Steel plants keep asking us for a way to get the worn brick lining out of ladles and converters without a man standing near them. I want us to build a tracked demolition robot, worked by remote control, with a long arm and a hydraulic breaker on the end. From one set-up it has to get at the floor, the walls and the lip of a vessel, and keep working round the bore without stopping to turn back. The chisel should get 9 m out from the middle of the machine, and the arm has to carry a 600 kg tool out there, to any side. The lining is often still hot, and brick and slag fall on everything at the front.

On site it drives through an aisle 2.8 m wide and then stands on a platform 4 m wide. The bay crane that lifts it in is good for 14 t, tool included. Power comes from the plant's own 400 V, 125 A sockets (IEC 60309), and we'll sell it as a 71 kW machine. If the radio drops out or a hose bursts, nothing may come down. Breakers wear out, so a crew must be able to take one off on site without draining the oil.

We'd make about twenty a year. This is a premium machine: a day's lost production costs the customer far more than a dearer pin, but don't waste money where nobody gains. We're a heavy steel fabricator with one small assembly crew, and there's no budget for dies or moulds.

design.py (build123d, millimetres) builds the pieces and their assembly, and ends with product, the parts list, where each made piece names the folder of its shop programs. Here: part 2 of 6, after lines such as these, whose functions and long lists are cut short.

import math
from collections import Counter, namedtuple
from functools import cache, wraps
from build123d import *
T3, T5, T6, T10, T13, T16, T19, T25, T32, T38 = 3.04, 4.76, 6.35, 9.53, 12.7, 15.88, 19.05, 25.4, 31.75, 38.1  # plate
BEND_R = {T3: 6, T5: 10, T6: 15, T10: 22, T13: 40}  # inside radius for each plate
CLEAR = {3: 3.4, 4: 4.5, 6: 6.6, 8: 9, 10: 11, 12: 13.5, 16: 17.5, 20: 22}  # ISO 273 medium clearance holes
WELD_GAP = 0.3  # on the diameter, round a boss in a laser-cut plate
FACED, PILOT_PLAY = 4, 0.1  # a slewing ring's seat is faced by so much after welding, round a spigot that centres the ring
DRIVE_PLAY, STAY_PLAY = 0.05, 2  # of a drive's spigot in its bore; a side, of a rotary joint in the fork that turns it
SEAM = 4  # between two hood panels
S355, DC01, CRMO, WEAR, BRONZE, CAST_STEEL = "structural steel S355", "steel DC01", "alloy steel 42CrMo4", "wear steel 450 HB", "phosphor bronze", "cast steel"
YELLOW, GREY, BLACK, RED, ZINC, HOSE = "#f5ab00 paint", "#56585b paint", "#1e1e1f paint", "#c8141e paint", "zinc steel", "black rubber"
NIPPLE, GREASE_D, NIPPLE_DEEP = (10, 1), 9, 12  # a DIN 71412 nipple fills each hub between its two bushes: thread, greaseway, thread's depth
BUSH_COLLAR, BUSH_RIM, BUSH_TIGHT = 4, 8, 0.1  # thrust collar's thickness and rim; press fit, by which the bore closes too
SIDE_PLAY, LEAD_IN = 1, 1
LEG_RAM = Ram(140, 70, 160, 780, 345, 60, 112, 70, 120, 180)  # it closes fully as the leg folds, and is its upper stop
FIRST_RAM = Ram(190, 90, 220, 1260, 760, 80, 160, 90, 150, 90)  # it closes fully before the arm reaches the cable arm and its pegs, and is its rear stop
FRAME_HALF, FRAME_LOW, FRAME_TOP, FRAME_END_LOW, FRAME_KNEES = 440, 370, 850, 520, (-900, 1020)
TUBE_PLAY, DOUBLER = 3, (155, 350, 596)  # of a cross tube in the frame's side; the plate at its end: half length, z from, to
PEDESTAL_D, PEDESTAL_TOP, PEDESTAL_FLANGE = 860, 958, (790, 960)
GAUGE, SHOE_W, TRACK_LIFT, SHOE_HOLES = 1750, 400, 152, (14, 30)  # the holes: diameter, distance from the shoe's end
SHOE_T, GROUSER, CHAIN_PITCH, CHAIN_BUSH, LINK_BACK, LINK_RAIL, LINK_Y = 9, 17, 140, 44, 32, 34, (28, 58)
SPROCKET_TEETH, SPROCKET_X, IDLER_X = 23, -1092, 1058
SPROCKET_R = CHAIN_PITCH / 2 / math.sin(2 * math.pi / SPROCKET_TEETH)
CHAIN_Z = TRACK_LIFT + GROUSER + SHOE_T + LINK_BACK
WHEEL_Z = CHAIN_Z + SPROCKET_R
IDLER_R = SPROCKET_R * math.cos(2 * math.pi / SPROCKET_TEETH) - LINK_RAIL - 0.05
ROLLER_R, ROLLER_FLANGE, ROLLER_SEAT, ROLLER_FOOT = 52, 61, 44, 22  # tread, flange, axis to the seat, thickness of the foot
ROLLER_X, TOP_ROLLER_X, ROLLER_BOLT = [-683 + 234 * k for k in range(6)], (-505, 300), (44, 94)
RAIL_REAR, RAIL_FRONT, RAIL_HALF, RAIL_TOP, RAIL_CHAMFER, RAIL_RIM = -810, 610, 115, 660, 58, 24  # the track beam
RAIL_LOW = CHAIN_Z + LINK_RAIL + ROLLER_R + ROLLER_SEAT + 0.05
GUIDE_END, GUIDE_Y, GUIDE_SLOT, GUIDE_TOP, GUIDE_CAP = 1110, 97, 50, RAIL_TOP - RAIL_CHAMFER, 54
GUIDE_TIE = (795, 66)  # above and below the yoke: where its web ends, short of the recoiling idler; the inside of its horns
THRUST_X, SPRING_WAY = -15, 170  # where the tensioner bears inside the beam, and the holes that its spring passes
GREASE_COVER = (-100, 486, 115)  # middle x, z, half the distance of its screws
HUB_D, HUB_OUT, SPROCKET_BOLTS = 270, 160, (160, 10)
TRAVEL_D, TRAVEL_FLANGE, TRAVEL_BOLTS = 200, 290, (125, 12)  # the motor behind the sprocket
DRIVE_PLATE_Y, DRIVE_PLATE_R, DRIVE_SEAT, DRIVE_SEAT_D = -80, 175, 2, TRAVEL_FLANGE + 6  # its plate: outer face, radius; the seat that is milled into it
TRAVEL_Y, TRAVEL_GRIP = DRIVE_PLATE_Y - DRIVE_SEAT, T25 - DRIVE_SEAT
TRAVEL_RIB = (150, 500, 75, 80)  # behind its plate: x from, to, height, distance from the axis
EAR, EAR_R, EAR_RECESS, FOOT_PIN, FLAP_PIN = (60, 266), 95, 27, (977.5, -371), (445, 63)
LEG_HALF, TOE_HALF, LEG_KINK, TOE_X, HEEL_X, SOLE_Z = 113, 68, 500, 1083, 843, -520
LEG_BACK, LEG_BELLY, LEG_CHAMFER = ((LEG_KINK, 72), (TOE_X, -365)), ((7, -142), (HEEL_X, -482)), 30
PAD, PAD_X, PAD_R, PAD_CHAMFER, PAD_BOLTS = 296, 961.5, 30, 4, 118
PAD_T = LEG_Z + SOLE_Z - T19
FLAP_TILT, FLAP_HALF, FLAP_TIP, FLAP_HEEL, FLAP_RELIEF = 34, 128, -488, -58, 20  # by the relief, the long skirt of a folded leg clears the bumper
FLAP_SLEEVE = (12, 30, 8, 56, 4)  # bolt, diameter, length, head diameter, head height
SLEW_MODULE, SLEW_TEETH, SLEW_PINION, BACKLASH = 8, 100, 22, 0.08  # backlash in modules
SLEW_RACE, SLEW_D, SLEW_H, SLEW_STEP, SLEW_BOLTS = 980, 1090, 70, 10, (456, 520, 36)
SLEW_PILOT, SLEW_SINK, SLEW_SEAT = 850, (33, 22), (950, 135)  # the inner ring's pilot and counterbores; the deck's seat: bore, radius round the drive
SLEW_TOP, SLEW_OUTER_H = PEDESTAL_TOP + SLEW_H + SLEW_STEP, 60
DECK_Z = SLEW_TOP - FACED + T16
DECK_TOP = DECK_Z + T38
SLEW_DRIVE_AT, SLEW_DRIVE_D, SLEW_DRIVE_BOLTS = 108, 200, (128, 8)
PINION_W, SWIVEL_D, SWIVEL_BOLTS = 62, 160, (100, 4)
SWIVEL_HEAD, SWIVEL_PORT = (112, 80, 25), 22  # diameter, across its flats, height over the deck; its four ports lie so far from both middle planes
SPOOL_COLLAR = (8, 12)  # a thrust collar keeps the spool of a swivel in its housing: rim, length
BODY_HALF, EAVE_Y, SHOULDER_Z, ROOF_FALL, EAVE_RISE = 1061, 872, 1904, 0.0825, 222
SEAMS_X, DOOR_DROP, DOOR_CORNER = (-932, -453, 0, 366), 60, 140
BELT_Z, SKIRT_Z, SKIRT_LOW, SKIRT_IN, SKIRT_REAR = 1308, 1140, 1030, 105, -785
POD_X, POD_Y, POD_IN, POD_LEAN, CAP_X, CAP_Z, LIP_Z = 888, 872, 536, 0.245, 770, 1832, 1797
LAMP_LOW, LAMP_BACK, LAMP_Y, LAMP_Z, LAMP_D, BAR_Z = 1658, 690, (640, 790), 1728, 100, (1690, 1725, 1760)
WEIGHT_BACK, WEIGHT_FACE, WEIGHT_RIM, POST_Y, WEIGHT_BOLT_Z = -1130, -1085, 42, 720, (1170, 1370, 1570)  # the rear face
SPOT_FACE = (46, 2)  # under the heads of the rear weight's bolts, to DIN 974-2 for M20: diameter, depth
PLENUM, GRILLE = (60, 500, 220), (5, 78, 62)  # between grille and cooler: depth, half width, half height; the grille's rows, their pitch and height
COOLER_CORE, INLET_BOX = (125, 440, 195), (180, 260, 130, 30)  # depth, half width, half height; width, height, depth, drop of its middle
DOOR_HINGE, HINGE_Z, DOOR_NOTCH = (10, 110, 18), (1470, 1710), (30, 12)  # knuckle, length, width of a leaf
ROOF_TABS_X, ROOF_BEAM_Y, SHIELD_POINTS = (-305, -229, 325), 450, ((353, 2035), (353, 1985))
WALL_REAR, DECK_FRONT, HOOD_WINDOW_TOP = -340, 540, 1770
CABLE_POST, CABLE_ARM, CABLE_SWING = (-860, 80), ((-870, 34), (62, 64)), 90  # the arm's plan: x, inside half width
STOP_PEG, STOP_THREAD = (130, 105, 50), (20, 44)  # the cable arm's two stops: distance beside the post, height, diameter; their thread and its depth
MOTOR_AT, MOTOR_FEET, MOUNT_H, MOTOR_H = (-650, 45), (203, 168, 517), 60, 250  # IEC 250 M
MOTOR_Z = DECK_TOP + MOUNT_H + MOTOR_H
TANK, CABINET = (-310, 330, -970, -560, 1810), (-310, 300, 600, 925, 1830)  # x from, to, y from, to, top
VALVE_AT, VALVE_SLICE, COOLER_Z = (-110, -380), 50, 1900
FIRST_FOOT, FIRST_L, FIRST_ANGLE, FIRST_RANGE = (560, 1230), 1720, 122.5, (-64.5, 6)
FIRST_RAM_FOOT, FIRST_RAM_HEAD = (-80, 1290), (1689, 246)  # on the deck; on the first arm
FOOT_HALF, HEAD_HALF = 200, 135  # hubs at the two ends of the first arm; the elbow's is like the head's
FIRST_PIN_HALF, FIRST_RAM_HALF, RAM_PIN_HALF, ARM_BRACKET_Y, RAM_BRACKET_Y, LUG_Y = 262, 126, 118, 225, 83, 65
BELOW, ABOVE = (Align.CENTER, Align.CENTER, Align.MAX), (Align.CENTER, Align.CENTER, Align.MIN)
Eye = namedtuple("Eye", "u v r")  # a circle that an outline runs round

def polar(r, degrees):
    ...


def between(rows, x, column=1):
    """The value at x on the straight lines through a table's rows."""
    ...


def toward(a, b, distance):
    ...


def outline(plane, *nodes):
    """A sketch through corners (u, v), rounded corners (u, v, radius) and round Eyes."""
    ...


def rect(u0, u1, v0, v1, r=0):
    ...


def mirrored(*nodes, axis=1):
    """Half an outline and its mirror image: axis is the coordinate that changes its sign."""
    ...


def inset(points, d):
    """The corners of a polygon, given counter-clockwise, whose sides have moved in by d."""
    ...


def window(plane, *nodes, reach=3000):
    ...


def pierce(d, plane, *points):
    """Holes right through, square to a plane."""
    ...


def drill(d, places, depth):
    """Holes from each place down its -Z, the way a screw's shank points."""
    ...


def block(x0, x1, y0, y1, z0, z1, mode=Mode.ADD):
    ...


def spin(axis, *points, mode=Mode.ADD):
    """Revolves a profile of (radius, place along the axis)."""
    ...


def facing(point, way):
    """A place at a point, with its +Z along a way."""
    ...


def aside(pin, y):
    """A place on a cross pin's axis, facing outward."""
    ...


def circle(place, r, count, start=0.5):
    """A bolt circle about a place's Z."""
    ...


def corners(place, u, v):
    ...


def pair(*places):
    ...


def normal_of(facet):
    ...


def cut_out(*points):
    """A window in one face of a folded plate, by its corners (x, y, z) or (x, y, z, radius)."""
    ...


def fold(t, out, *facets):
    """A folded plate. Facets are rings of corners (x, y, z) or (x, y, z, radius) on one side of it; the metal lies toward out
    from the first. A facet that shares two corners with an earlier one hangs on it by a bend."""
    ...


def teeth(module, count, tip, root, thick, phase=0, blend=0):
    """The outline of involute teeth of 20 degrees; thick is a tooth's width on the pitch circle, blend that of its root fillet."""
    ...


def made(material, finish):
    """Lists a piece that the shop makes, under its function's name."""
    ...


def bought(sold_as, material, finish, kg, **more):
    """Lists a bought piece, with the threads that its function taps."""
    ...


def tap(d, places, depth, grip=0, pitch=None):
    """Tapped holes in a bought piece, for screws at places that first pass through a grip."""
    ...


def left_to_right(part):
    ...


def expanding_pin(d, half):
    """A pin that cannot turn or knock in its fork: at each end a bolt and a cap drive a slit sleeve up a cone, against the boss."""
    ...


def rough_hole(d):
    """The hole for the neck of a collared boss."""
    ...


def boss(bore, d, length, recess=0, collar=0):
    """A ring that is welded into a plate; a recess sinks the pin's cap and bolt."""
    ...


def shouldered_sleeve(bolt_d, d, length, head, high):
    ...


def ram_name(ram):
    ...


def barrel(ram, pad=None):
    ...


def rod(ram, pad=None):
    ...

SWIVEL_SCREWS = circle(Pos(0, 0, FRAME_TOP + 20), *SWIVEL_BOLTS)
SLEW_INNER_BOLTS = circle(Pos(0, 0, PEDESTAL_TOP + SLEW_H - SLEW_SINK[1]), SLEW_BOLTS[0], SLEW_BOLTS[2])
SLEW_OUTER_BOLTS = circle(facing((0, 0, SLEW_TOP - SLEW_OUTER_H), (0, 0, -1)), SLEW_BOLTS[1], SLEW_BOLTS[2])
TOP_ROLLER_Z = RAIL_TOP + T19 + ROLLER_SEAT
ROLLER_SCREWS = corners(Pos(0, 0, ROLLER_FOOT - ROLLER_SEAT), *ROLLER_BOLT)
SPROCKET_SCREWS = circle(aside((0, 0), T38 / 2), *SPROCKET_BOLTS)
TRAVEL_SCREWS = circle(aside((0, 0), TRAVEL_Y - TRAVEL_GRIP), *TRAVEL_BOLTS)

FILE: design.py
GREASE_SCREWS = [aside((GREASE_COVER[0] + s * GREASE_COVER[2], GREASE_COVER[1]), RAIL_HALF + T5) for s in (-1, 1)]
THRUST_BOLTS = [facing((THRUST_X - T25, y, WHEEL_Z), (-1, 0, 0)) for y in (-35, 35)]
RAIL_RIDGE = RAIL_HALF - RAIL_CHAMFER - 14  # half the width of the beam's roof plate
GUIDE_CAP_Y = GUIDE_Y + T13 - T10 * math.sqrt(0.5)
GUIDE_CAPS = [Pos(0, side * GUIDE_CAP_Y, z) * Rot(turn, 0, 0) * Pos(0, -T10 * under) for side, z, turn, under in ((1, GUIDE_TOP, 45, 0), (-1, GUIDE_TOP, -45, 1), (1, RAIL_LOW, 135, 1), (-1, RAIL_LOW, -135, 0))]


@made(S355, GREY)
def make_track_beam_left():
    y, knee, rear, ridge = RAIL_HALF, RAIL_TOP - RAIL_CHAMFER - 14, RAIL_REAR, RAIL_RIDGE + 14
    x, z, _ = GREASE_COVER
    with BuildPart() as p:
        fold(T10, (0, -1, 0), [(rear, y, RAIL_LOW + T19), (RAIL_FRONT, y, RAIL_LOW + T19), (RAIL_FRONT, y, knee), (rear, y, knee)],
             [(rear, y, knee), (RAIL_FRONT, y, knee), (RAIL_FRONT, ridge - 7, RAIL_TOP - 7), (rear + 90, ridge - 7, RAIL_TOP - 7)])
        window(Plane.XZ, *rect(x - 80, x + 80, z - 48, z + 48, 25))
        drill(8, GREASE_SCREWS, 30)
    return p.part


@made(S355, GREY)
def make_track_beam_right():
    return left_to_right(make_track_beam_left())


@made(S355, GREY)
def make_track_beam_roof():
    half = RAIL_RIDGE + 7 - T10 * math.sqrt(0.5)
    with BuildPart() as p:
        extrude(outline(Plane.XY.offset(RAIL_TOP - T19), *rect(RAIL_REAR + 90, RAIL_FRONT, -half, half)), T19)
    return p.part


@made(S355, GREY)
def make_thrust_plate():
    half = RAIL_HALF - T10
    with BuildPart() as p:
        extrude(outline(Plane.YZ.offset(THRUST_X - T25), *rect(-half, half, RAIL_LOW + T19, WHEEL_Z + 100, 12)), T25)
        pierce(32, Plane.YZ, (0, WHEEL_Z))
        drill(CLEAR[12], THRUST_BOLTS, T25)
    return p.part


@made(S355, GREY)
def make_tube_doubler():
    half, low, high = DOUBLER
    with BuildPart() as p:
        extrude(outline(Plane.XZ, *rect(-half, half, low, high, 30)), T19 / 2, both=True)
    return p.part


@made(S355, GREY)
def make_track_beam_diaphragm():
    # One stands behind each wall of a cross tube
    half, top, knee = RAIL_HALF - T10 - 0.05, RAIL_TOP - T19 - 0.05, RAIL_TOP - RAIL_CHAMFER - 18
    with BuildPart() as p:
        extrude(outline(Plane.YZ, *mirrored((half, RAIL_LOW + T19, 10), (half, knee, BEND_R[T10] + 2), (half + knee - top, top), axis=0)), T13 / 2, both=True)
        pierce(SPRING_WAY, Plane.YZ, (0, WHEEL_Z))
    return p.part


@made(S355, GREY)
def make_track_beam_rim():
    knee = RAIL_TOP - RAIL_CHAMFER - 14
    with BuildPart() as p:
        extrude(outline(Plane.YZ, (RAIL_HALF, RAIL_LOW), (RAIL_HALF + RAIL_RIM, RAIL_LOW, 10), (RAIL_HALF + RAIL_RIM, knee - RAIL_RIM, 20), (RAIL_HALF, knee)), T19 / 2, both=True)
    return p.part


def roller_seat(x):
    window(Plane.XY, *rect(x - ROLLER_FLANGE, x + ROLLER_FLANGE, -74, 74, 10))
    pierce(12, Plane.XY, *[(x + s.position.X, s.position.Y) for s in ROLLER_SCREWS])


@made(S355, GREY)
def make_track_beam_sole():
    with BuildPart() as p:
        extrude(outline(Plane.XY.offset(RAIL_LOW), *rect(RAIL_REAR + 20, RAIL_FRONT, -RAIL_HALF, RAIL_HALF)), T19)
        for x in ROLLER_X:
            roller_seat(x)
    return p.part


@made(S355, GREY)
def make_top_roller_seat():
    with BuildPart() as p:
        extrude(outline(Plane.XY, *rect(-100, 100, -RAIL_HALF, RAIL_HALF, 20)), T19)
        roller_seat(0)
    return p.part


@made(S355, GREY)
def make_track_beam_end():
    with BuildPart() as p:
        extrude(outline(Plane.YZ.offset(RAIL_FRONT), *mirrored((RAIL_HALF + 8, RAIL_LOW - 8, 8), (RAIL_HALF + 8, RAIL_TOP - RAIL_CHAMFER), (RAIL_RIDGE + 14, RAIL_TOP + 6), axis=0)), T19)
        pierce(SPRING_WAY, Plane.YZ, (0, WHEEL_Z))
    return p.part


@made(S355, GREY)
def make_idler_guide():
    x, low, high = RAIL_FRONT + T19, WHEEL_Z - GUIDE_SLOT / 2, WHEEL_Z + GUIDE_SLOT / 2
    with BuildPart() as p:
        extrude(outline(Plane.XZ, (x, RAIL_LOW), (GUIDE_END, RAIL_LOW), (GUIDE_END, low, 5), (IDLER_X - 110, low, 8), (IDLER_X - 110, high, 8), (GUIDE_END, high, 5), (GUIDE_END, GUIDE_TOP), (x, GUIDE_TOP)), T13 / 2, both=True)
    return p.part


@made(S355, GREY)
def make_idler_guide_tie():
    """Two of these close the guides to a box at the beam's end, and run on beside the idler as their flanges."""
    x, (web, horn) = RAIL_FRONT + T19, GUIDE_TIE
    with BuildPart() as p:
        extrude(outline(Plane.XY, *mirrored((x, GUIDE_Y), (GUIDE_END, GUIDE_Y), (GUIDE_END, horn, 10), (web, horn, 50))), T19)
    return p.part


@made(S355, GREY)
def make_idler_guide_cap():
    """The slanted edge of a guide, which sheds rubble."""
    with BuildPart() as p:
        block(RAIL_FRONT + T19, GUIDE_END, 0, T10, 0, GUIDE_CAP)
    return p.part


@made(S355, GREY)
def make_idler_guide_rib():
    with BuildPart() as p:
        extrude(outline(Plane.XZ, (RAIL_FRONT + T19, WHEEL_Z + 40), (RAIL_FRONT + T19, WHEEL_Z - 40), (GUIDE_END - 10, WHEEL_Z - 40, 8), (GUIDE_END - 10, WHEEL_Z + 40, 8)), T38 / 2, both=True)
    return p.part


def travel_drive_plate_blank(bore):
    reach = RAIL_REAR - SPROCKET_X + 95
    with BuildPart() as p:
        extrude(outline(Plane.XZ.offset(-DRIVE_PLATE_Y), *mirrored((reach, 100), (reach - 120, 100, 40), Eye(0, 0, DRIVE_PLATE_R))), T25)
        pierce(bore, Plane.XZ, (0, 0))
        drill(CLEAR[16], TRAVEL_SCREWS, T25)
    return p.part


@made(S355, GREY)
def make_travel_drive_plate():
    """Seat and bore are cut in one holding and stay bare: the motor's spigot takes the track's pull, and its bolts only the torque."""
    with BuildPart() as p:
        add(travel_drive_plate_blank(TRAVEL_D))
        spin("Y", *rect(0, DRIVE_SEAT_D / 2, TRAVEL_Y, DRIVE_PLATE_Y), mode=Mode.SUBTRACT)
    return p.part


@made(S355, GREY)
def make_drive_plate_rib():
    (x0, x1, high, _), step, y = TRAVEL_RIB, RAIL_REAR - SPROCKET_X - 1, DRIVE_PLATE_Y - T25
    with BuildPart() as p:
        extrude(outline(Plane.XY, (x0, y), (step, y), (step, -RAIL_HALF), (x1, -RAIL_HALF), (x1, -RAIL_HALF - 15), (step + 40, y - high, 30), (x0, y - high, 30)), T19 / 2, both=True)
    return p.part


@made(S355, GREY)
def make_tensioner_cover():
    x, z, half = GREASE_COVER
    with BuildPart() as p:
        extrude(outline(Plane.XZ.offset(-RAIL_HALF - T5), (x - half - 45, z, 15), (x - half + 20, z - 66, 15), (x + half - 20, z - 66, 15), (x + half + 45, z, 15), (x + half - 20, z + 66, 15), (x - half + 20, z + 66, 15)), T5)
        drill(CLEAR[8], GREASE_SCREWS, T5)
    return p.part


def sprocket_blank(bore):
    step, seat, nodes = 360 / SPROCKET_TEETH, CHAIN_BUSH / 2 + 0.05, []
    for k in range(SPROCKET_TEETH):
        gullet = Pos() * Rot(0, 0, 180 + k * step) * Pos(SPROCKET_R, 0)
        nodes += [(*tuple((gullet * Pos(u, v)).position)[:2], *r) for u, v, *r in ((12, -31, 4), (-seat, -17.5, 22), (-seat, 17.5, 22), (12, 31, 4))]
    with BuildPart() as p:
        extrude(outline(Plane.XZ, *nodes), T38 / 2, both=True)
        pierce(bore, Plane.XZ, (0, 0))
        drill(CLEAR[16], SPROCKET_SCREWS, T38)
    return p.part


@made(CRMO, BLACK)
def make_sprocket():
    """Its bore is ground after hardening, and centres it on the hub's spigot."""
    return sprocket_blank(HUB_D)


TRAVEL_DRIVE = "travel drive: two-speed axial piston motor 63/38 cm3, shifting by pressure, planetary reducer 65:1, spring-applied brake, counterbalance valve"


@bought(TRAVEL_DRIVE, "ductile iron", BLACK, 55)
def make_travel_motor():
    r, y, flange = (TRAVEL_D - DRIVE_PLAY) / 2, TRAVEL_Y, TRAVEL_FLANGE / 2
    with BuildPart() as p:
        spin("Y", (0, y - 150), (r - 22, y - 150), (r - 2, y - 130), (r - 2, y - 26), (r, y - 20), (r, y), (flange, y), (flange, y + 24), (70, y + 24), (70, y + 110), (0, y + 110))
        block(-50, 70, y - 205, y - 140, -55, 55)  # counterbalance valve
        tap(16, TRAVEL_SCREWS, 24, TRAVEL_GRIP)
    return p.part


@bought(TRAVEL_DRIVE, "ductile iron", BLACK, 65)
def make_travel_hub():
    r, y, flange = (HUB_D - DRIVE_PLAY) / 2, TRAVEL_Y + 24.5, -T38 / 2
    with BuildPart() as p:
        spin("Y", (70.1, y), (r, y), (r, flange - 24), (178, flange - 24), (178, flange), (r, flange), (r, -flange), (r - 1, 4 - flange), (r - 1, HUB_OUT - 30), (r - 45, HUB_OUT - 30), (r - 45, HUB_OUT - 6), (r - 51, HUB_OUT), (0, HUB_OUT), (0, y + 86), (70.1, y + 86))
        extrude(outline(Plane.XZ.offset(10 - HUB_OUT), *[(*polar(r + 3, 60 * k), 30) for k in range(6)]), 20)  # the cover
        with Locations(*circle(aside((0, 0), HUB_OUT - 10), r - 23, 6, 0)):
            Cylinder(8, 8, align=ABOVE)  # its screws
        with Locations(*circle(aside((0, 0), HUB_OUT), 45, 2, 0.25)):
            Cylinder(14, 4, align=ABOVE)  # oil plugs
        tap(16, SPROCKET_SCREWS, 24, T38)
    return p.part


IDLER = "front idler 430 with yoke, recoil spring and grease tensioner"


@bought(IDLER, "steel", BLACK, 62)
def make_idler_wheel():
    with BuildPart() as p:
        spin("Y", *mirrored((30.05, 60), (62, 60), (75, 16), (IDLER_R - 30, 16), (IDLER_R - 20, 58), (IDLER_R, 58), (IDLER_R, 24), (IDLER_R + 16, 21)))
    return p.part


@bought(IDLER, "steel", BLACK, 55)
def make_idler_yoke():
    # Yoke, spring and grease cylinder are drawn as one piece, set for the chain's tension
    tail, head, slide = THRUST_X - IDLER_X, -IDLER_R - 30, GUIDE_SLOT / 2 - 0.5
    with BuildPart() as p:
        spin("X", (0, tail - 55), (12, tail - 55), (12, tail), (55, tail), (55, tail + 125), (78, tail + 125), (78, head - 110), (45, head - 110), (45, head - 30), (0, head - 30))
        block(head - 40, head, -GUIDE_Y + 1, GUIDE_Y - 1, -45, 45)
        for hand in (1, -1):
            block(head, 50, hand * 60.5, hand * (GUIDE_Y - 1), -45, 45)
            block(-60, 45, hand * (GUIDE_Y - 1), hand * (GUIDE_Y + T13 - 1), -slide, slide)
        spin("Y", *rect(0, 30, -61, 61))
        tap(12, [Pos(-IDLER_X, 0, -WHEEL_Z) * s for s in THRUST_BOLTS], 20, T25)
    return p.part


ROLLER = "track roller 104, double flange, sealed, with end collars"


@bought(ROLLER, "steel", BLACK, 7)
def make_roller_shell():
    with BuildPart() as p:
        spin("Y", *mirrored((20.05, 71), (ROLLER_FLANGE, 71), (ROLLER_FLANGE, 64), (ROLLER_R, 60), (ROLLER_R, 24), (ROLLER_R - 10, 18)))
    return p.part


@bought(ROLLER, "steel", GREY, 5)
def make_roller_axle():
    foot = ROLLER_FOOT - ROLLER_SEAT
    with BuildPart() as p:
        for y in (RAIL_HALF, -71.5):
            extrude(outline(Plane.XZ.offset(-y), (-60, -ROLLER_SEAT), (60, -ROLLER_SEAT), (60, foot), (31, foot), Eye(0, 0, 30), (-31, foot), (-60, foot)), RAIL_HALF - 71.5)
        spin("Y", *rect(0, 20, -72, 72))
        spin("Y", *rect(0, 9, -RAIL_HALF - 4, RAIL_HALF + 4))  # an oil plug at each end
        drill(CLEAR[12], ROLLER_SCREWS, ROLLER_FOOT)
    return p.part


def chain_pins():
    """The chain's pins in its own plane: round the sprocket, over the top rollers, round the idler and along the ground."""
    step, top = 720 / SPROCKET_TEETH, TOP_ROLLER_Z + ROLLER_R + LINK_RAIL + 0.05
    sprocket = [Vector(SPROCKET_X, WHEEL_Z) + polar(SPROCKET_R, 180 - k * step) for k in range(-3, 4)]
    idler = [Vector(IDLER_X, WHEEL_Z) + polar(SPROCKET_R, -90 + k * step) for k in range(5, -1, -1)]
    level = [Vector(TOP_ROLLER_X[1] + 20 - k * CHAIN_PITCH, top) for k in range(7, -1, -1)]
    ground = [Vector(IDLER_X + (sprocket[0].X - IDLER_X) * k / 15, CHAIN_Z) for k in range(1, 15)]
    crest = [Vector(IDLER_X, WHEEL_Z) + polar(SPROCKET_R, -90 + 6 * step)]
    pins = []
    for run, after in ((sprocket, level), (level, crest), (crest + idler + ground, sprocket)):
        count = round((after[0] - run[-1]).length / CHAIN_PITCH)
        pins += run + [run[-1] + (after[0] - run[-1]) * (k / count) for k in range(1, count)]
    return pins


@bought("steel track group: sealed chain of 140 pitch with bolted triple-grouser shoes 400 wide", "steel", "#232324 paint", 520)
def make_track():
    # Links, pins and shoes are drawn as one closed piece
    pins = chain_pins()
    links = [Location((a + b) / 2, (0, 0, math.degrees(math.atan2(b.Y - a.Y, b.X - a.X)))) for a, b in zip(pins, pins[1:] + pins[:1])]
    half, top = CHAIN_PITCH / 2, LINK_BACK + SHOE_T
    grouser = lambda u, w: [(u + w + 3, top), (u + w, top + GROUSER), (u - w, top + GROUSER), (u - w - 3, top)]
    shoe = outline(Plane.XY, (3 - half, LINK_BACK), (half - 3, LINK_BACK), (half - 3, top), *grouser(50, 5), *grouser(0, 4), *grouser(-50, 4), (3 - half, top))
    link = outline(Plane.XY, (26 - half, LINK_BACK + 1), (8 - half, 0), (2 - half, -LINK_RAIL), (half - 2, -LINK_RAIL), (half - 8, 0), (half - 26, LINK_BACK + 1))
    heads = [outline(Plane.XY, *rect(u - 9, u + 9, top - 1, top + 10)) for u in (-25, 25)]
    layer = lambda sketch, y0, y1, places: [Plane.XZ.offset(-y1).location * place * Solid.extrude(sketch.face(), (0, 0, y1 - y0)) for place in places]
    disc = lambda d: Sketch([Face(Wire.make_circle(d / 2))])
    holes = [Solid.make_cylinder(SHOE_HOLES[0] / 2, 2 * top, Plane((u, 0, v), z_dir=(0, 1, 0))) for u in (-25, 25) for v in (SHOE_HOLES[1], SHOE_W - SHOE_HOLES[1])]
    plate = Solid.extrude(shoe.face(), (0, 0, SHOE_W)).cut(*holes)
    solids = [Plane.XZ.offset(-SHOE_W / 2).location * place * plate for place in links] + layer(disc(CHAIN_BUSH), -LINK_Y[1] - 6, LINK_Y[1] + 6, [Pos(v) for v in pins])
    for y0, y1 in (LINK_Y, (-LINK_Y[1], -LINK_Y[0])):
        solids += layer(link, y0, y1, links) + [s for head in heads for s in layer(head, y0 + 6, y1 - 6, links)]
    with BuildPart() as p:
        add(solids[0].fuse(*solids[1:]), clean=False)
    return p.part


# ==== Outriggers, from the hinge: X outward

LEG_PLAN = ((0, LEG_HALF), (LEG_KINK, LEG_HALF), (TOE_X, TOE_HALF))
LEG_PIN_HALF, FOOT_PIN_HALF, LEG_SLOT = 138, 105, (200, 290)
PAD_SCREWS = corners(Pos(0, 0, T19), PAD_BOLTS, PAD_BOLTS)
FLAP_RISE = EAR_R + (Vector(EAR) - Vector(FLAP_PIN)).dot(Vector(polar(1, 90 - FLAP_TILT)))  # the flap lies on the beam's ear


def on_leg(x, z, *r):
    return (x, between(LEG_PLAN, x), z, *r)


@made(S355, YELLOW)
def make_leg_side_left():
    kink = [on_leg(*LEG_BACK[0]), on_leg(LEG_KINK, between(LEG_BELLY, LEG_KINK))]
    with BuildPart() as p:
        fold(T13, (0, 1, 0), [*kink, on_leg(*LEG_BELLY[0], 60), on_leg(-122, -10, 100), on_leg(-45, 118, 30), on_leg(270, 108, 60), on_leg(LEG_KINK - 20, 108 - 12)],
             [*kink, on_leg(*LEG_BELLY[1], 15), on_leg(HEEL_X, SOLE_Z), on_leg(TOE_X, SOLE_Z), on_leg(*LEG_BACK[1])])
        pierce(110 + WELD_GAP, Plane.XZ, (0, 0))
        pierce(FLAP_SLEEVE[0], Plane.XZ, FLAP_PIN)
        lean = normal_of([*kink, on_leg(TOE_X, 0)])
        drill(111.6, [facing(Vector(on_leg(*FOOT_PIN)) + Vector(0, T13 / 2, 0), lean) * Pos(0, 0, 20)], 40)
    return p.part


@made(S355, YELLOW)
def make_leg_side_right():
    return left_to_right(make_leg_side_left())


@made(S355, YELLOW)
def make_leg_back():
    (x0, z0), (x1, z1) = LEG_BACK
    up = Vector(z0 - z1, 0, x1 - x0).normalized()
    edge = [on_leg(*end) for end in LEG_BACK]
    ridge = [tuple(Vector(e) + up * LEG_CHAMFER - Vector(0, LEG_CHAMFER, 0)) for e in edge]
    side = [*edge, *ridge[::-1]]
    with BuildPart() as p:
        fold(T6, up, mirrored(*ridge), side, [(x, -y, z) for x, y, z in side])
    return p.part


@made(S355, YELLOW)
def make_leg_belly():
    with BuildPart() as p:
        fold(T10, (0, 0, 1), mirrored(*[(x, between(LEG_PLAN, x + 5), between(LEG_BELLY, x) + 6) for x in (70, LEG_KINK - 5, HEEL_X - 10)]))
        cut_out(*[(x, y, between(LEG_BELLY, x) + 6, 7) for x, y in rect(*LEG_SLOT, -8, 8)])
    return p.part


@made(S355, YELLOW)
def make_leg_toe():
    half, top = between(LEG_PLAN, TOE_X - 4), LEG_BACK[1][1]
    with BuildPart() as p:
        extrude(outline(Plane.YZ.offset(TOE_X - 4), *mirrored((half, SOLE_Z), (half, top), (half - LEG_CHAMFER, top + LEG_CHAMFER + 6), axis=0)), -T10)
    return p.part


@made(S355, YELLOW)
def make_leg_sole():
    with BuildPart() as p:
        with BuildSketch():
            RectangleRounded(PAD - 6, PAD - 6, PAD_R - 3)
        extrude(amount=T19)
        drill(CLEAR[12], PAD_SCREWS, T19)
    return p.part


@made("PA6", "#1e1e1f plastic")
def make_foot_pad():
    with BuildPart() as p:
        with BuildSketch():
            RectangleRounded(PAD, PAD, PAD_R)
        extrude(amount=-PAD_T)
        chamfer(p.edges().group_by(Axis.Z)[0], PAD_CHAMFER)
        drill(12, PAD_SCREWS, T19 + PAD_T)
    return p.part


@made(S355, YELLOW)
def make_leg_hinge_boss():
    return boss(60, 110, LEG_PIN_HALF - LEG_HALF)


@made(S355, YELLOW)
def make_foot_boss():
    return boss(60, 110, FOOT_PIN_HALF - LEG_RAM.width / 2 - SIDE_PLAY)


@made(CRMO, ZINC)
def make_hinge_pin():
    return expanding_pin(60, LEG_PIN_HALF)


@made(CRMO, ZINC)
def make_foot_pin():
    return expanding_pin(60, FOOT_PIN_HALF)

@made(S355, YELLOW)
def make_flap_left():
    y, z = FLAP_HALF, FLAP_RISE
    skirt = lambda y, *lower: [(FLAP_TIP, y, z), (FLAP_HEEL, y, z), (FLAP_HEEL, y, z - 16), (36, y, z - 16, 30), (36, y, -36, 30), *[(x, y, h, 20) for x, h in lower]]
    with BuildPart() as p:
        fold(T5, (0, 0, 1), mirrored((FLAP_TIP, y, z), (FLAP_HEEL, y, z)), skirt(y, (-193, z - 105), (FLAP_TIP + FLAP_RELIEF, z - 269)), skirt(-y, (-130, -36), (FLAP_TIP, z - 34)))
        pierce(FLAP_SLEEVE[1] + 0.4, Plane.XZ, (0, 0))
    return p.part


@made(S355, YELLOW)
def make_flap_right():
    return left_to_right(make_flap_left())


@made(S355, ZINC)
def make_flap_sleeve():
    return shouldered_sleeve(*FLAP_SLEEVE)


@bought(ram_name(LEG_RAM), "steel", BLACK, 39)
def make_leg_barrel():
    return barrel(LEG_RAM)


@bought(ram_name(LEG_RAM), "steel, hard chromed", "chrome", 28)
def make_leg_rod():
    return rod(LEG_RAM)


# ==== Slewing ring and drive

SLEW_DRIVE = Rot(0, 0, SLEW_DRIVE_AT) * Pos(SLEW_MODULE * (SLEW_TEETH - SLEW_PINION) / 2, 0, 0)
SLEW_DRIVE_SCREWS = circle(Pos(0, 0, DECK_TOP + 25), *SLEW_DRIVE_BOLTS)
PINION_Z = PEDESTAL_TOP + FACED + 3
SWIVEL_STAY_SCREWS = [Pos(x, 0, DECK_TOP + T13) for x in (-92, 92)]
SLEW_BORE = SLEW_RACE + 0.3  # of the outer ring
SLEW_NIPPLES = [Rot(0, 0, a) * facing((SLEW_D / 2, 0, SLEW_TOP - 40), (1, 0, 0)) for a in (100, 170)]  # for the raceway
SLEW_GEAR_NIPPLE = Pos(*polar(SLEW_MODULE * SLEW_TEETH / 2, 80), DECK_TOP)
KEY_HOLE = Pos(*polar(SLEW_BOLTS[0], 65), DECK_TOP)  # as the deck turns, a key retightens each of the inner ring's screws through it
SLEW_RING = "slewing ring 1090 x 80, four-point ball bearing with lip seals, internal teeth module 8 x 100"
SLEW_GEAR = "slew drive: orbital motor 200 cm3, spring-applied brake, crossover relief valves, planetary reducer 18:1, case-hardened pinion module 8 x 22"
SWIVEL = "centre swivel, 4 oil passages, with a 6-way slip ring"


def ring_teeth(module, count, phase):
    """The room inside a ring of internal teeth, with a gap at phase."""
    r = module * count / 2
    return teeth(module, count, r + 1.3 * module, r - 0.8 * module, module * (math.pi / 2 + BACKLASH), phase)


def pinion_teeth(module, count):
    r = module * count / 2
    return teeth(module, count, r + module, r - 1.25 * module, module * math.pi / 2, blend=0.34 * module)


@bought(SLEW_RING, "42CrMo4", GREY, 110)
def make_slew_inner_ring():
    r, pilot, z = SLEW_RACE / 2, SLEW_PILOT / 2, PEDESTAL_TOP
    with BuildPart() as p:
        spin("Z", (0, z), (r, z), (r, z + 30), (r - 10, z + 40), (r, z + 50), (r, z + SLEW_H), (0, z + SLEW_H))
        extrude(ring_teeth(SLEW_MODULE, SLEW_TEETH, SLEW_DRIVE_AT), DECK_Z, dir=(0, 0, 1), mode=Mode.SUBTRACT)
        spin("Z", (0, z), (pilot + LEAD_IN, z), (pilot, z + LEAD_IN), (pilot, z + FACED + 1), (0, z + FACED + 1), mode=Mode.SUBTRACT)
        drill(CLEAR[20], SLEW_INNER_BOLTS, SLEW_H)
        drill(SLEW_SINK[0], [s * Pos(0, 0, SLEW_SINK[1]) for s in SLEW_INNER_BOLTS], SLEW_SINK[1])
    return p.part


@bought(SLEW_RING, "42CrMo4", GREY, 95)
def make_slew_outer_ring():
    r, z, low = SLEW_BORE / 2, PEDESTAL_TOP, SLEW_TOP - SLEW_OUTER_H
    with BuildPart() as p:
        spin("Z", (r, low), (SLEW_D / 2, low), (SLEW_D / 2, SLEW_TOP), (r + LEAD_IN, SLEW_TOP), (r, SLEW_TOP - LEAD_IN), (r, z + 50), (r - 10, z + 40), (r, z + 30))
        drill(CLEAR[20], SLEW_OUTER_BOLTS, SLEW_OUTER_H)
        tap(NIPPLE[0], SLEW_NIPPLES, NIPPLE_DEEP, pitch=NIPPLE[1])
    return p.part


def slew_seat_blank(bore):
    inside, lobe = SLEW_SEAT[0] / 2, SLEW_SEAT[1]
    at = lambda u, v: tuple((SLEW_DRIVE * Pos(u, v)).position)[:2]
    reach = inside - SLEW_DRIVE.position.length + 20
    with BuildPart() as p:
        spin("Z", *rect(inside, SLEW_D / 2, DECK_Z - T16, DECK_Z))
        extrude(outline(Plane.XY.offset(DECK_Z), Eye(*at(0, 0), lobe), at(reach, -lobe / 2), at(reach, lobe / 2)), -T16)
        pierce(bore, Plane.XY, at(0, 0))
        drill(CLEAR[20], SLEW_OUTER_BOLTS, 200)
    return p.part


@made(S355, GREY)
def make_slew_seat():
    """Welded under the deck. The outer ring's seat and spigot and the drive's bore are cut in one holding, which sets the gears' centres."""
    with BuildPart() as p:
        add(slew_seat_blank(SLEW_DRIVE_D))
        spin("Z", *rect((SLEW_BORE - PILOT_PLAY) / 2, SLEW_D, SLEW_TOP - FACED, SLEW_TOP), mode=Mode.SUBTRACT)
    return p.part


@bought(SLEW_GEAR, "ductile iron", BLACK, 88)
def make_slew_drive():
    z, nose, r = DECK_TOP, PINION_Z + PINION_W + 4, (SLEW_DRIVE_D - DRIVE_PLAY) / 2
    with BuildPart() as p:
        spin("Z", (45.05, nose), (r - 2, nose), (r, nose + 2), (r, z), (146, z), (146, z + 25), (100, z + 25), (105, z + 60), (105, z + 240), (88, z + 260), (88, z + 340), (65, z + 350), (65, z + 480), (0, z + 480), (0, z + 120), (45.05, z + 120))
        block(-45, 45, 50, 105, z + 380, z + 470)  # relief valves
        drill(CLEAR[16], SLEW_DRIVE_SCREWS, 25)
    return p.part


@bought(SLEW_GEAR, "steel", "steel", 20)
def make_slew_pinion():
    with BuildPart() as p:
        spin("Z", *rect(0, 45, PINION_Z + 1, DECK_TOP + 119.5))
        extrude(Plane.XY.offset(PINION_Z) * pinion_teeth(SLEW_MODULE, SLEW_PINION), PINION_W, dir=(0, 0, 1))
    return p.part


@bought(SWIVEL, "ductile iron", BLACK, 38)
def make_swivel_housing():
    r, z = SWIVEL_D / 2, FRAME_TOP
    with BuildPart() as p:
        spin("Z", (0, z - 240), (r, z - 240), (r, z), (120, z), (120, z + 20), (r, z + 20), (r, z + 130), (45.05, z + 130), (45.05, z - 210), (0, z - 210))
        spin("Z", *rect(0, 45.5 + SPOOL_COLLAR[0], z - 210, z - 209.9 + SPOOL_COLLAR[1]), mode=Mode.SUBTRACT)
        drill(CLEAR[12], SWIVEL_SCREWS, 20)
    return p.part


@bought(SWIVEL, "steel", "steel", 23)
def make_swivel_spool():
    d, flats, high = SWIVEL_HEAD
    with BuildPart() as p:
        spin("Z", (0, FRAME_TOP - 209.5), (45, FRAME_TOP - 209.5), (45, FRAME_TOP + 130.5), (d / 2, FRAME_TOP + 130.5), (d / 2, DECK_TOP + high), (0, DECK_TOP + high))
        spin("Z", *rect(0, 45 + SPOOL_COLLAR[0], FRAME_TOP - 209.5, FRAME_TOP - 210 + SPOOL_COLLAR[1]))
        for hand in (1, -1):
            block(-d, d, hand * flats / 2, hand * d, DECK_TOP - 5, DECK_TOP + high, Mode.SUBTRACT)
    return p.part


@made(S355, ZINC)
def make_swivel_stay():
    """It turns the spool by its flats and leaves it free otherwise, so that the slewing ring's play doesn't load the swivel."""
    u, v = (size / 2 + STAY_PLAY for size in SWIVEL_HEAD[:2])
    with BuildPart() as p:
        extrude(outline(Plane.XY.offset(DECK_TOP), *rect(-118, 118, -59, 59, 20)), T13)
        window(Plane.XY, *rect(-u, u, -v, v, 12))
        drill(CLEAR[12], SWIVEL_STAY_SCREWS, T13)
    return p.part


# ==== Deck and hoods


def shoulder(x):
    return SHOULDER_Z - ROOF_FALL * x


def on_side(x, z, *r):
    return (x, BODY_HALF, z, *r)


def on_slope(x, up, *r):
    """On the hood's slanted band, from its shoulder (0) to the eave (1)."""
    return (x, BODY_HALF + (EAVE_Y - BODY_HALF) * up, shoulder(x) + EAVE_RISE * up, *r)


def on_roof(x, y, *r):
    return (x, y, shoulder(x) + EAVE_RISE, *r)


def on_pod(x, z, *r):
    return (x, between(((SEAMS_X[3], BODY_HALF), (POD_X, POD_Y)), x), z, *r)


def pod_front(z):
    return POD_X - POD_LEAN * (z - BELT_Z)


def skirt_line(z):
    """The skirt's inside at a height, from the pod's inner edge to the rear."""
    line = inset([(POD_X, 0), (POD_X, POD_Y), (SEAMS_X[3], BODY_HALF), (0, BODY_HALF)], max(SKIRT_IN * (SKIRT_Z - z) / (SKIRT_Z - SKIRT_LOW), 0))
    return [(line[1][0], POD_IN, z), (*line[1], z), (*line[2], z), (SKIRT_REAR, line[2][1], z)]


def screw_on(point, out, t):
    return facing(point[:3], out) * Pos(0, 0, t)


SLOPE_OUT = Vector(1, 0, -ROOF_FALL).cross(Vector(0, BODY_HALF - EAVE_Y, -EAVE_RISE)).normalized()
ROOF_OUT, POD_OUT = Vector(ROOF_FALL, 0, 1).normalized(), Vector(BODY_HALF - POD_Y, POD_X - SEAMS_X[3], 0).normalized()
POD_REAR = SEAMS_X[3] + SEAM / 2
CAP_SHOULDER, CAP_EAVE, CAP_CORNER = on_pod(POD_REAR, shoulder(POD_REAR)), on_roof(POD_REAR, EAVE_Y), on_pod(CAP_X, CAP_Z)
CAP_SIDE_OUT = normal_of([CAP_SHOULDER, CAP_EAVE, CAP_CORNER])
CAP_FRONT_OUT = Vector(CAP_EAVE[2] - CAP_Z, 0, CAP_X - POD_REAR).normalized()
CAP_TAB = facing(toward(on_roof(POD_REAR, POD_IN + T10 + 40), (CAP_X, POD_IN + T10 + 40, CAP_Z), 55), CAP_FRONT_OUT)
DOOR_SCREWS = [[screw_on(on_side(x, z), (0, 1, 0), T3) for x, z in door] for door in (
    ((-870, 1869), (-870, 1512)), ((-405, 1828), (-45, 1797), (-405, 1364), (-45, 1364)), ((50, 1789), (322, 1762), (50, 1364)), ((330, 1350),))]
SLOPE_SCREWS = [[screw_on(on_slope(x, 0.2), SLOPE_OUT, T3) for x in panel] for panel in ((-870, -500), (-405, -45))]
ROOF_SCREWS = [screw_on(on_roof(x, EAVE_Y - 55), ROOF_OUT, T5) for x in (-870, -250, 310)]
ROOF_TABS = [screw_on(on_roof(x, POD_IN + T10 + 40), ROOF_OUT, 0) for x in ROOF_TABS_X]
ROOF_TAB_SCREWS, ROOF_BEAM_SCREW = [tab * Pos(0, 0, T5) for tab in ROOF_TABS], screw_on(on_roof(-880, ROOF_BEAM_Y), ROOF_OUT, T5)
WALL_SCREWS = [facing((x, POD_IN, z), (0, -1, 0)) for x, z in SHIELD_POINTS]  # they close the threads for a heat shield
POD_SCREWS = [screw_on(on_pod(x, z), POD_OUT, T3) for x, z in ((410, 1758), (440, 1345), (735, 1345))]
CAP_SCREWS = [screw_on(tuple(Vector(toward(CAP_SHOULDER, CAP_CORNER, 45)) + (Vector(CAP_EAVE) - Vector(CAP_SHOULDER)) * 0.2), CAP_SIDE_OUT, T3), CAP_TAB * Pos(0, 0, T3)]
SKIRT_SCREWS = [aside((x, 1230), BODY_HALF + T10 + T3) for x in (-720, 18, 200)]
WEIGHT_BOLTS = pair(*[facing((WEIGHT_BACK + SPOT_FACE[1], POST_Y, z), (-1, 0, 0)) for z in WEIGHT_BOLT_Z])
WEIGHT_SPOTS = [seat * Pos(0, 0, SPOT_FACE[1]) for seat in WEIGHT_BOLTS]
LAMP_BOX_SCREWS = [aside((LAMP_BACK + 45, z), POD_IN + T10 + T3) for z in (LAMP_LOW + 20, LIP_Z - 20)]
LAMPS = [facing((LAMP_BACK + T3, y, LAMP_Z), (1, 0, 0)) for y in LAMP_Y]
LAMP_SCREW = Pos(0, 0, -T3) * Rot(180, 0, 0)
ROOF_POST = screw_on(on_roof(*CABLE_POST), ROOF_OUT, T5)
STOP_PEGS = [ROOF_POST * Pos(between(CABLE_ARM, -STOP_PEG[0]) + T5 + STOP_PEG[2] / 2 + 0.1, s * STOP_PEG[0]) * Rot(180, 0, 0) for s in (1, -1)]
ANTENNA = screw_on(on_roof(-870, -70), ROOF_OUT, T5)
HORN, HORN_D = aside((372, 1780), POD_IN + T10), 90  # on the left inner wall
STOP_BUTTON = screw_on(on_side(190, 1600), (0, 1, 0), T3)
SWITCH_SHAFT, SHAFT_TONGUE = (45, 1640, 12), (6, 20)  # x, z, diameter; thickness and length of the flat that turns the switch
SWITCH_HANDLE, HANDLE_SCREWS = screw_on(on_side(*SWITCH_SHAFT[:2]), (0, 1, 0), T3), [Pos(0, y, -T3) * Rot(180, 0, 0) for y in (-24, 24)]
INLET = facing((WEIGHT_BACK, 350, 1480), (-1, 0, 0))
INLET_SCREWS = corners(Pos(0, 0, 8), 58, 58)
INLET_INSIDE = facing((WEIGHT_FACE, INLET.position.Y, INLET.position.Z - INLET_BOX[3]), (1, 0, 0))
INLET_BOX_SCREWS, INLET_GLAND = corners(Pos(0, 0, 6), INLET_BOX[1] / 2 - 25, INLET_BOX[0] / 2 + 14), facing((-INLET_BOX[1] / 2, 0, INLET_BOX[2] / 2), (-1, 0, 0))
COOLER_FACE = WEIGHT_FACE + PLENUM[0]
COOLER_SCREWS = corners(facing((COOLER_FACE + 6, 0, COOLER_Z), (1, 0, 0)), 150, 470)
MOTOR = Pos(MOTOR_AT[0], MOTOR_AT[1], MOTOR_Z)
MOUNTS = [Pos(s * MOTOR_FEET[0], y, -MOTOR_H) * Rot(0, 0, 90 - 90 * s) for s in (1, -1) for y in MOTOR_FEET[1:]]
VALVE = Pos(*VALVE_AT, DECK_TOP)


def valve_screws(slices):
    return corners(Pos(0, 0, 16), slices * VALVE_SLICE / 2 + 42, 82)


def foot_screws(x0, x1, y0, y1, _):
    """Through the floor plate of the tank or the cabinet, where a driver passes the roof's tabs and the glands."""
    return [Pos(x, y, DECK_TOP + T6) for x in (x0 - 26, x1 + 26) for y in (y0 + 60, y1 - (90 if y1 < 0 else 60))]


@made(S355, GREY)
def make_deck():
    inner, *bent, rear = skirt_line(DECK_Z)
    fork = FOOT_HALF + 2
    with BuildPart() as p:
        extrude(outline(Plane.XY.offset(DECK_Z), *mirrored((DECK_FRONT, fork, 15), (DECK_FRONT + 130, fork, 10), (DECK_FRONT + 130, fork + 70, 30), (DECK_FRONT, fork + 190, 60), (DECK_FRONT, POD_IN - 25, 40), (inner[0], POD_IN - 25, 10),
                                                          *[(x, y, 50) for x, y, _ in bent], (rear[0] + 8, rear[1], 10), (rear[0] + 8, EAVE_Y, 15), (WEIGHT_FACE + 3, EAVE_Y, 15))), T38)
        pierce(120, Plane.XY, (0, 0))
        drill(SLEW_DRIVE_D + 6, [SLEW_DRIVE * Pos(0, 0, DECK_TOP)], T38)
        drill(NIPPLE[0], [SLEW_GEAR_NIPPLE], T38)
        drill(PORT, [KEY_HOLE], T38)
        drill(20, SLEW_OUTER_BOLTS, 200)
        drill(16, [SLEW_DRIVE * s for s in SLEW_DRIVE_SCREWS] + [MOTOR * m for m in MOUNTS], 200)
        drill(12, SWIVEL_STAY_SCREWS + foot_screws(*TANK) + foot_screws(*CABINET), 200)
        drill(8, [VALVE * s for s in valve_screws(7)], 200)
    return p.part


@made(S355, GREY)
def make_arm_bracket():
    with BuildPart() as p:
        extrude(outline(Plane.XZ, (170, DECK_TOP), (DECK_FRONT + 120, DECK_TOP), Eye(*FIRST_FOOT, 115), (170, DECK_TOP + 30)), T38 / 2, both=True)
        pierce(rough_hole(150), Plane.XZ, FIRST_FOOT)
    return p.part


@made(S355, GREY)
def make_arm_bracket_boss():
    return boss(80, 150, FIRST_PIN_HALF - FOOT_HALF - BUSH_COLLAR - SIDE_PLAY, collar=FIRST_PIN_HALF - ARM_BRACKET_Y - T38 / 2)


@made(S355, GREY)
def make_ram_bracket():
    """It runs on as a rib to the slewing ring, at both ends."""
    x, rear, front = FIRST_RAM_FOOT[0], -SLEW_BOLTS[1], 430
    with BuildPart() as p:
        extrude(outline(Plane.XZ, (rear, DECK_TOP), (front, DECK_TOP), (front, DECK_TOP + 20), (x + 170, DECK_TOP + 100, 80), Eye(*FIRST_RAM_FOOT, 98), (x - 160, DECK_TOP + 95, 80), (rear, DECK_TOP + 20)), T38 / 2, both=True)
        pierce(rough_hole(130), Plane.XZ, FIRST_RAM_FOOT)
    return p.part


@made(S355, GREY)
def make_ram_bracket_boss():
    return boss(80, 130, FIRST_RAM_HALF - FIRST_RAM.width / 2 - SIDE_PLAY, collar=FIRST_RAM_HALF - RAM_BRACKET_Y - T38 / 2)


POST_BOLTS, POST_THREAD = [facing((WEIGHT_FACE, 0, z), (-1, 0, 0)) for z in WEIGHT_BOLT_Z], (20, 52)


def weight_post_blank():
    with BuildPart() as p:
        extrude(outline(Plane.XZ, (WEIGHT_FACE, DECK_TOP), (WEIGHT_FACE + 160, DECK_TOP), (WEIGHT_FACE + 70, WEIGHT_BOLT_Z[-1] + 50, 20), (WEIGHT_FACE, WEIGHT_BOLT_Z[-1] + 50)), T38 / 2, both=True)
    return p.part


@made(S355, GREY)
def make_weight_post():
    with BuildPart() as p:
        add(weight_post_blank())
        drill(POST_THREAD[0], POST_BOLTS, POST_THREAD[1])
    return p.part


@made(S355, GREY)
def make_inner_wall():
    eave = lambda x: on_roof(x, 0)[::2]
    with BuildPart() as p:
        extrude(outline(Plane.XZ, (WALL_REAR, DECK_TOP), skirt_line(DECK_TOP)[0][::2], (POD_X, SKIRT_Z), (POD_X, BELT_Z), (pod_front(LAMP_LOW), LAMP_LOW), (CAP_X, LIP_Z), (CAP_X, CAP_Z, 15), eave(POD_REAR), eave(WALL_REAR)), T10 / 2, both=True)
        window(Plane.XZ, *rect(WALL_REAR + 70, 335, DECK_TOP + 70, 2040, 30))
        window(Plane.XZ, (410, DECK_TOP + 70, 30), (760, DECK_TOP + 70, 30), (810, 1250, 30), (740, 1600, 30), (LAMP_BACK - 10, 1640, 30), (LAMP_BACK - 10, 1810, 30), (410, 1990, 30))
        pierce(8, Plane.XZ, *[(s.position.X, s.position.Z) for s in (*LAMP_BOX_SCREWS, HORN)], *SHIELD_POINTS)
    return p.part


def strip(lower, upper):
    """Facets between two lines of corners."""
    return [[lower[k], lower[k + 1], upper[k + 1], upper[k]] for k in range(len(lower) - 1)]


@made(S355, GREY)
def make_skirt_left():
    with BuildPart() as p:
        fold(T10, (1, 0, 0), *strip(skirt_line(SKIRT_Z), skirt_line(BELT_Z)))
        drill(CLEAR[8], SKIRT_SCREWS, 20)
    return p.part


@made(S355, GREY)
def make_skirt_right():
    return left_to_right(make_skirt_left())


@made(S355, GREY)
def make_bilge_left():
    with BuildPart() as p:
        fold(T10, (1, 0, 0), *strip(skirt_line(SKIRT_LOW), skirt_line(SKIRT_Z)))
    return p.part


@made(S355, GREY)
def make_bilge_right():
    return left_to_right(make_bilge_left())


def side_panel(corners_xz, screws):
    """A flat panel of the hood's side, about its own middle plane, so that it serves left and right."""
    with BuildPart() as p:
        extrude(outline(Plane.XZ, *corners_xz), T3 / 2, both=True)
        pierce(CLEAR[8], Plane.XZ, *[(s.position.X, s.position.Z) for s in screws])
    return p.part


def panel_edges(k):
    return SEAMS_X[k] + SEAM / 2, SEAMS_X[k + 1] - SEAM / 2


@made(DC01, GREY)
def make_skirt_cover():
    return side_panel(rect(SKIRT_REAR + 4, 230, SKIRT_Z + 12, BELT_Z - 4, 5), SKIRT_SCREWS)


def door_head(hinge, free):
    """The top edge of a door, from its hinged side, where it is notched."""
    top, step = (lambda x: shoulder(x) - DOOR_DROP - SEAM), hinge + math.copysign(DOOR_NOTCH[0], free - hinge)
    return [(hinge, top(hinge) - DOOR_NOTCH[1], 3), (step, top(step) - DOOR_NOTCH[1], 5), (step, top(step), 3), (free, top(free), 3)]


@made(DC01, YELLOW)
def make_rear_door():
    (x0, x1), low = panel_edges(0), BELT_Z + SEAM
    return side_panel([(x0, low + DOOR_CORNER + 12, 10), (x0 + DOOR_CORNER + 8, low, 10), (x1, low, 3), *door_head(x1, x0)], DOOR_SCREWS[0])


@made(DC01, YELLOW)
def make_middle_door():
    x0, x1 = panel_edges(1)
    return side_panel([(x1, BELT_Z + SEAM, 3), (x0, BELT_Z + SEAM, 3), *door_head(x0, x1)], DOOR_SCREWS[1])


@bought("weld-on butt hinge 110 x 40, steel, undrilled", "steel", YELLOW, 0.11)
def make_door_hinge():
    # Its leaves and pin are drawn as one piece, with the door screwed shut
    d, length, leaf = DOOR_HINGE
    with BuildPart() as p:
        Box(2 * leaf + SEAM, length, 2, align=ABOVE)
        with Locations(*[Location((0, k * length / 5, d / 2 + 0.5), (90, 0, 0)) for k in range(-2, 3)]):
            Cylinder(d / 2, length / 5 - 1)
    return p.part


@made(DC01, GREY)
def make_corner_panel():
    x, low = panel_edges(2)[1], BELT_Z + SEAM
    return side_panel([(x - DOOR_CORNER + 6, low, 2), (x, low, 2), (x, low + DOOR_CORNER - 6, 2)], DOOR_SCREWS[3])


def hood_panel(k, lower, screws):
    """A panel that runs up the side and over the slanted band to the eave."""
    x0, x1 = panel_edges(k)
    with BuildPart() as p:
        fold(T3, (0, 1, 0), [on_slope(x1, 0), on_slope(x0, 0), *lower], [on_slope(x0, 0), on_slope(x1, 0), on_slope(x1, 0.993), on_slope(x0, 0.993)])
        drill(CLEAR[8], screws, 10)
    return p.part


@made(DC01, YELLOW)
def make_rear_shoulder_left():
    return hood_panel(0, [on_side(x, shoulder(x) - DOOR_DROP) for x in panel_edges(0)], SLOPE_SCREWS[0])


@made(DC01, YELLOW)
def make_rear_shoulder_right():
    return left_to_right(make_rear_shoulder_left())


@made(DC01, YELLOW)
def make_middle_shoulder_left():
    return hood_panel(1, [on_side(x, shoulder(x) - DOOR_DROP) for x in panel_edges(1)], SLOPE_SCREWS[1])


@made(DC01, YELLOW)
def make_middle_shoulder_right():
    return left_to_right(make_middle_shoulder_left())


def front_panel():
    (x0, x1), low = panel_edges(2), BELT_Z + SEAM
    return hood_panel(2, [on_side(x0, low), on_side(x1 - DOOR_CORNER, low, 10), on_side(x1, low + DOOR_CORNER, 10)], DOOR_SCREWS[2])


@made(DC01, YELLOW)
def make_front_panel_left():
    with BuildPart() as p:
        add(front_panel())
        drill(22.3, [STOP_BUTTON], 10)
        drill(28, [SWITCH_HANDLE], 10)
        drill(CLEAR[4], [SWITCH_HANDLE * s for s in HANDLE_SCREWS], 10)
    return p.part


@made(DC01, YELLOW)
def make_front_panel_right():
    return left_to_right(front_panel())


@made(S355, BLACK)
def make_hood_frame_left():
    x0, x1, low = SEAMS_X[0] + 6, SEAMS_X[3] - 8, SKIRT_Z + 50
    with BuildPart() as p:
        fold(T10, (0, -1, 0), [on_slope(x1, 0), on_slope(x0, 0), on_side(x0, BELT_Z + DOOR_CORNER + 25, 20), on_side(SKIRT_REAR + 4, BELT_Z + 16, 20), on_side(SKIRT_REAR + 4, low, 10), on_side(x1, low, 10)],
             [on_slope(x0, 0), on_slope(x1, 0), on_slope(x1, 1), on_slope(x0, 1)], [on_slope(x0, 1), on_slope(x1, 1), on_roof(x1, EAVE_Y - 95, 10), on_roof(x0, EAVE_Y - 95, 10)])
        for a, b in ((-830, -535), (-370, -80), (85, 290)):
            cut_out(on_slope(a, 0.3, 30), on_slope(b, 0.3, 30), on_slope(b, 0.76, 30), on_slope(a, 0.76, 30))
        sill, head = BELT_Z + SEAM, lambda x: on_side(x, shoulder(x) - 130, 30)
        cut_out(on_side(-830, BELT_Z + 130, 30), on_side(-535, BELT_Z + 130, 30), head(-535), head(-830))
        cut_out(*[on_side(x, z, 15) for x, z in ((-380, sill), (-70, sill), (-70, sill + 72), (75, sill + 72), (75, sill), (300, sill), (300, HOOD_WINDOW_TOP), (-380, HOOD_WINDOW_TOP))])  # the cabinet's door comes out here
        drill(8, sum(DOOR_SCREWS + SLOPE_SCREWS, ROOF_SCREWS + SKIRT_SCREWS), 30)
    return p.part


@made(S355, BLACK)
def make_hood_frame_right():
    return left_to_right(make_hood_frame_left())


@made(S355, YELLOW)
def make_roof():
    x0, x1 = SEAMS_X[0], SEAMS_X[3] - SEAM / 2
    with BuildPart() as p:
        fold(T5, ROOF_OUT, mirrored(on_roof(-735, 240, 40), on_roof(-440, 330, 60), on_roof(-150, POD_IN, 60), on_roof(x1, POD_IN), on_roof(x1, EAVE_Y - 1), on_roof(x0, EAVE_Y - 1)))
        drill(CLEAR[8], pair(*ROOF_SCREWS, *ROOF_TAB_SCREWS, ROOF_BEAM_SCREW), 10)
        drill(CLEAR[16], [ROOF_POST], 10)
        drill(10, [ANTENNA], 10)
        drill(CLEAR[STOP_THREAD[0]], [place * Pos(0, 0, T5) for place in STOP_PEGS], 10)
    return p.part


@made(S355, YELLOW)
def make_roof_beam():
    # Under the roof, about the cable arm's post
    y, end = CABLE_POST[1], EAVE_Y - 100
    with BuildPart() as p:
        extrude(outline(Plane.XY, *rect(-64, 122, -end - y, end - y, 10)), -T19)
        for d, places in ((CLEAR[16], [ROOF_POST]), (CLEAR[STOP_THREAD[0]], STOP_PEGS), (32, [ANTENNA]), (8, pair(ROOF_BEAM_SCREW))):
            pierce(d, Plane.XY, *[tuple((ROOF_POST.inverse() * place).position) for place in places])
    return p.part


@made(S355, GREY)
def make_pod_frame_left():
    bend = [toward(CAP_SHOULDER, CAP_CORNER, d) for d in (10, 85)]
    up = (Vector(CAP_EAVE) - Vector(CAP_SHOULDER)) * 0.33
    with BuildPart() as p:
        fold(T10, -POD_OUT, [*bend, on_pod(bend[1][0], 1400, 30), on_pod(790, 1400, 10), on_pod(790, 1230, 10), on_pod(bend[0][0], 1230, 10)], [*bend, *[(*(Vector(b) + up), 10) for b in bend[::-1]]])
        drill(8, POD_SCREWS + CAP_SCREWS[:1], 30)
    return p.part


@made(S355, GREY)
def make_pod_frame_right():
    return left_to_right(make_pod_frame_left())


@made(S355, GREY)
def make_cap_tab():
    with BuildPart() as p:
        Box(70, 80, T10, align=BELOW)
        pierce(8, Plane.XY, (0, 0))
    return p.part


@made(DC01, GREY)
def make_pod_left():
    low = BELT_Z + SEAM
    crease = [on_pod(pod_front(z), z) for z in (low, LAMP_LOW)]
    with BuildPart() as p:
        fold(T3, POD_OUT, [*crease, on_pod(577, LAMP_LOW, 25), on_pod(457, 1812, 10), on_pod(POD_REAR, 1823), on_pod(POD_REAR, low)], [*crease, *[(x, POD_IN, z) for x, _, z in crease[::-1]]])
        drill(CLEAR[8], POD_SCREWS, 10)
    return p.part


@made(DC01, GREY)
def make_pod_right():
    return left_to_right(make_pod_left())


@made(DC01, YELLOW)
def make_pod_cap_left():
    inner_eave, inner_corner = on_roof(POD_REAR, POD_IN), (CAP_X, POD_IN, CAP_Z)
    side, ridge, front = (toward(CAP_CORNER, end, 14) for end in (CAP_SHOULDER, CAP_EAVE, inner_corner))  # a relief where three bends meet
    with BuildPart() as p:
        fold(T3, CAP_SIDE_OUT, [CAP_SHOULDER, CAP_EAVE, ridge, side], [CAP_EAVE, ridge, front, inner_corner, inner_eave],
             [CAP_SHOULDER, side, on_pod(side[0], LIP_Z), on_pod(POD_REAR, 1827)], [front, inner_corner, (CAP_X, POD_IN, LIP_Z), (*front[:2], LIP_Z)])
        drill(CLEAR[8], CAP_SCREWS, 10)
    return p.part


@made(DC01, YELLOW)
def make_pod_cap_right():
    return left_to_right(make_pod_cap_left())


LAMP_WALL = [(CAP_X + 2, POD_IN + T10), (LAMP_BACK, POD_IN + T10), (LAMP_BACK, LAMP_Y[1] + 75), (466, 1014)]


@made(DC01, BLACK)
def make_lamp_wall_left():
    with BuildPart() as p:
        fold(T3, (0, 1, 0), *strip([(x, y, LAMP_LOW) for x, y in LAMP_WALL], [(x, y, LIP_Z) for x, y in LAMP_WALL]))
        drill(CLEAR[8], LAMP_BOX_SCREWS, 10)
        drill(CLEAR[10], LAMPS, 10)
        drill(13, [lamp * Pos(30, 0, 0) for lamp in LAMPS], 10)
    return p.part


@made(DC01, BLACK)
def make_lamp_wall_right():
    return left_to_right(make_lamp_wall_left())


def inside_pod(x, gap=1.5):
    return x, on_pod(x, 0)[1] - gap


@made(DC01, BLACK)
def make_lamp_shelf():
    x = pod_front(LAMP_LOW) - 1
    with BuildPart() as p:
        extrude(outline(Plane.XY, (x, POD_IN + T10 + 1), (*inside_pod(x), 10), inside_pod(462), (462, 1002), (LAMP_BACK - 8, LAMP_Y[1] + 70), (LAMP_BACK - 8, POD_IN + T10 + 1)), T3 / 2, both=True)
    return p.part


@made(DC01, BLACK)
def make_lamp_bar():
    (x0, y0), (x1, y1) = LAMP_WALL[2:]
    skin = Vector(y1 - y0, x0 - x1).normalized() * T3
    foot = [tuple(Vector(toward((x1, y1), (x0, y0), d)) + skin)[:2] for d in (4, 60)]
    with BuildPart() as p:
        extrude(outline(Plane.XY, (CAP_X, POD_IN + T10 + T3), (*inside_pod(CAP_X), 10), inside_pod(foot[0][0] + 2), *foot, (*inside_pod(CAP_X - 18, 21), 5), (CAP_X - 18, POD_IN + T10 + T3)), T6 / 2, both=True)
    return p.part
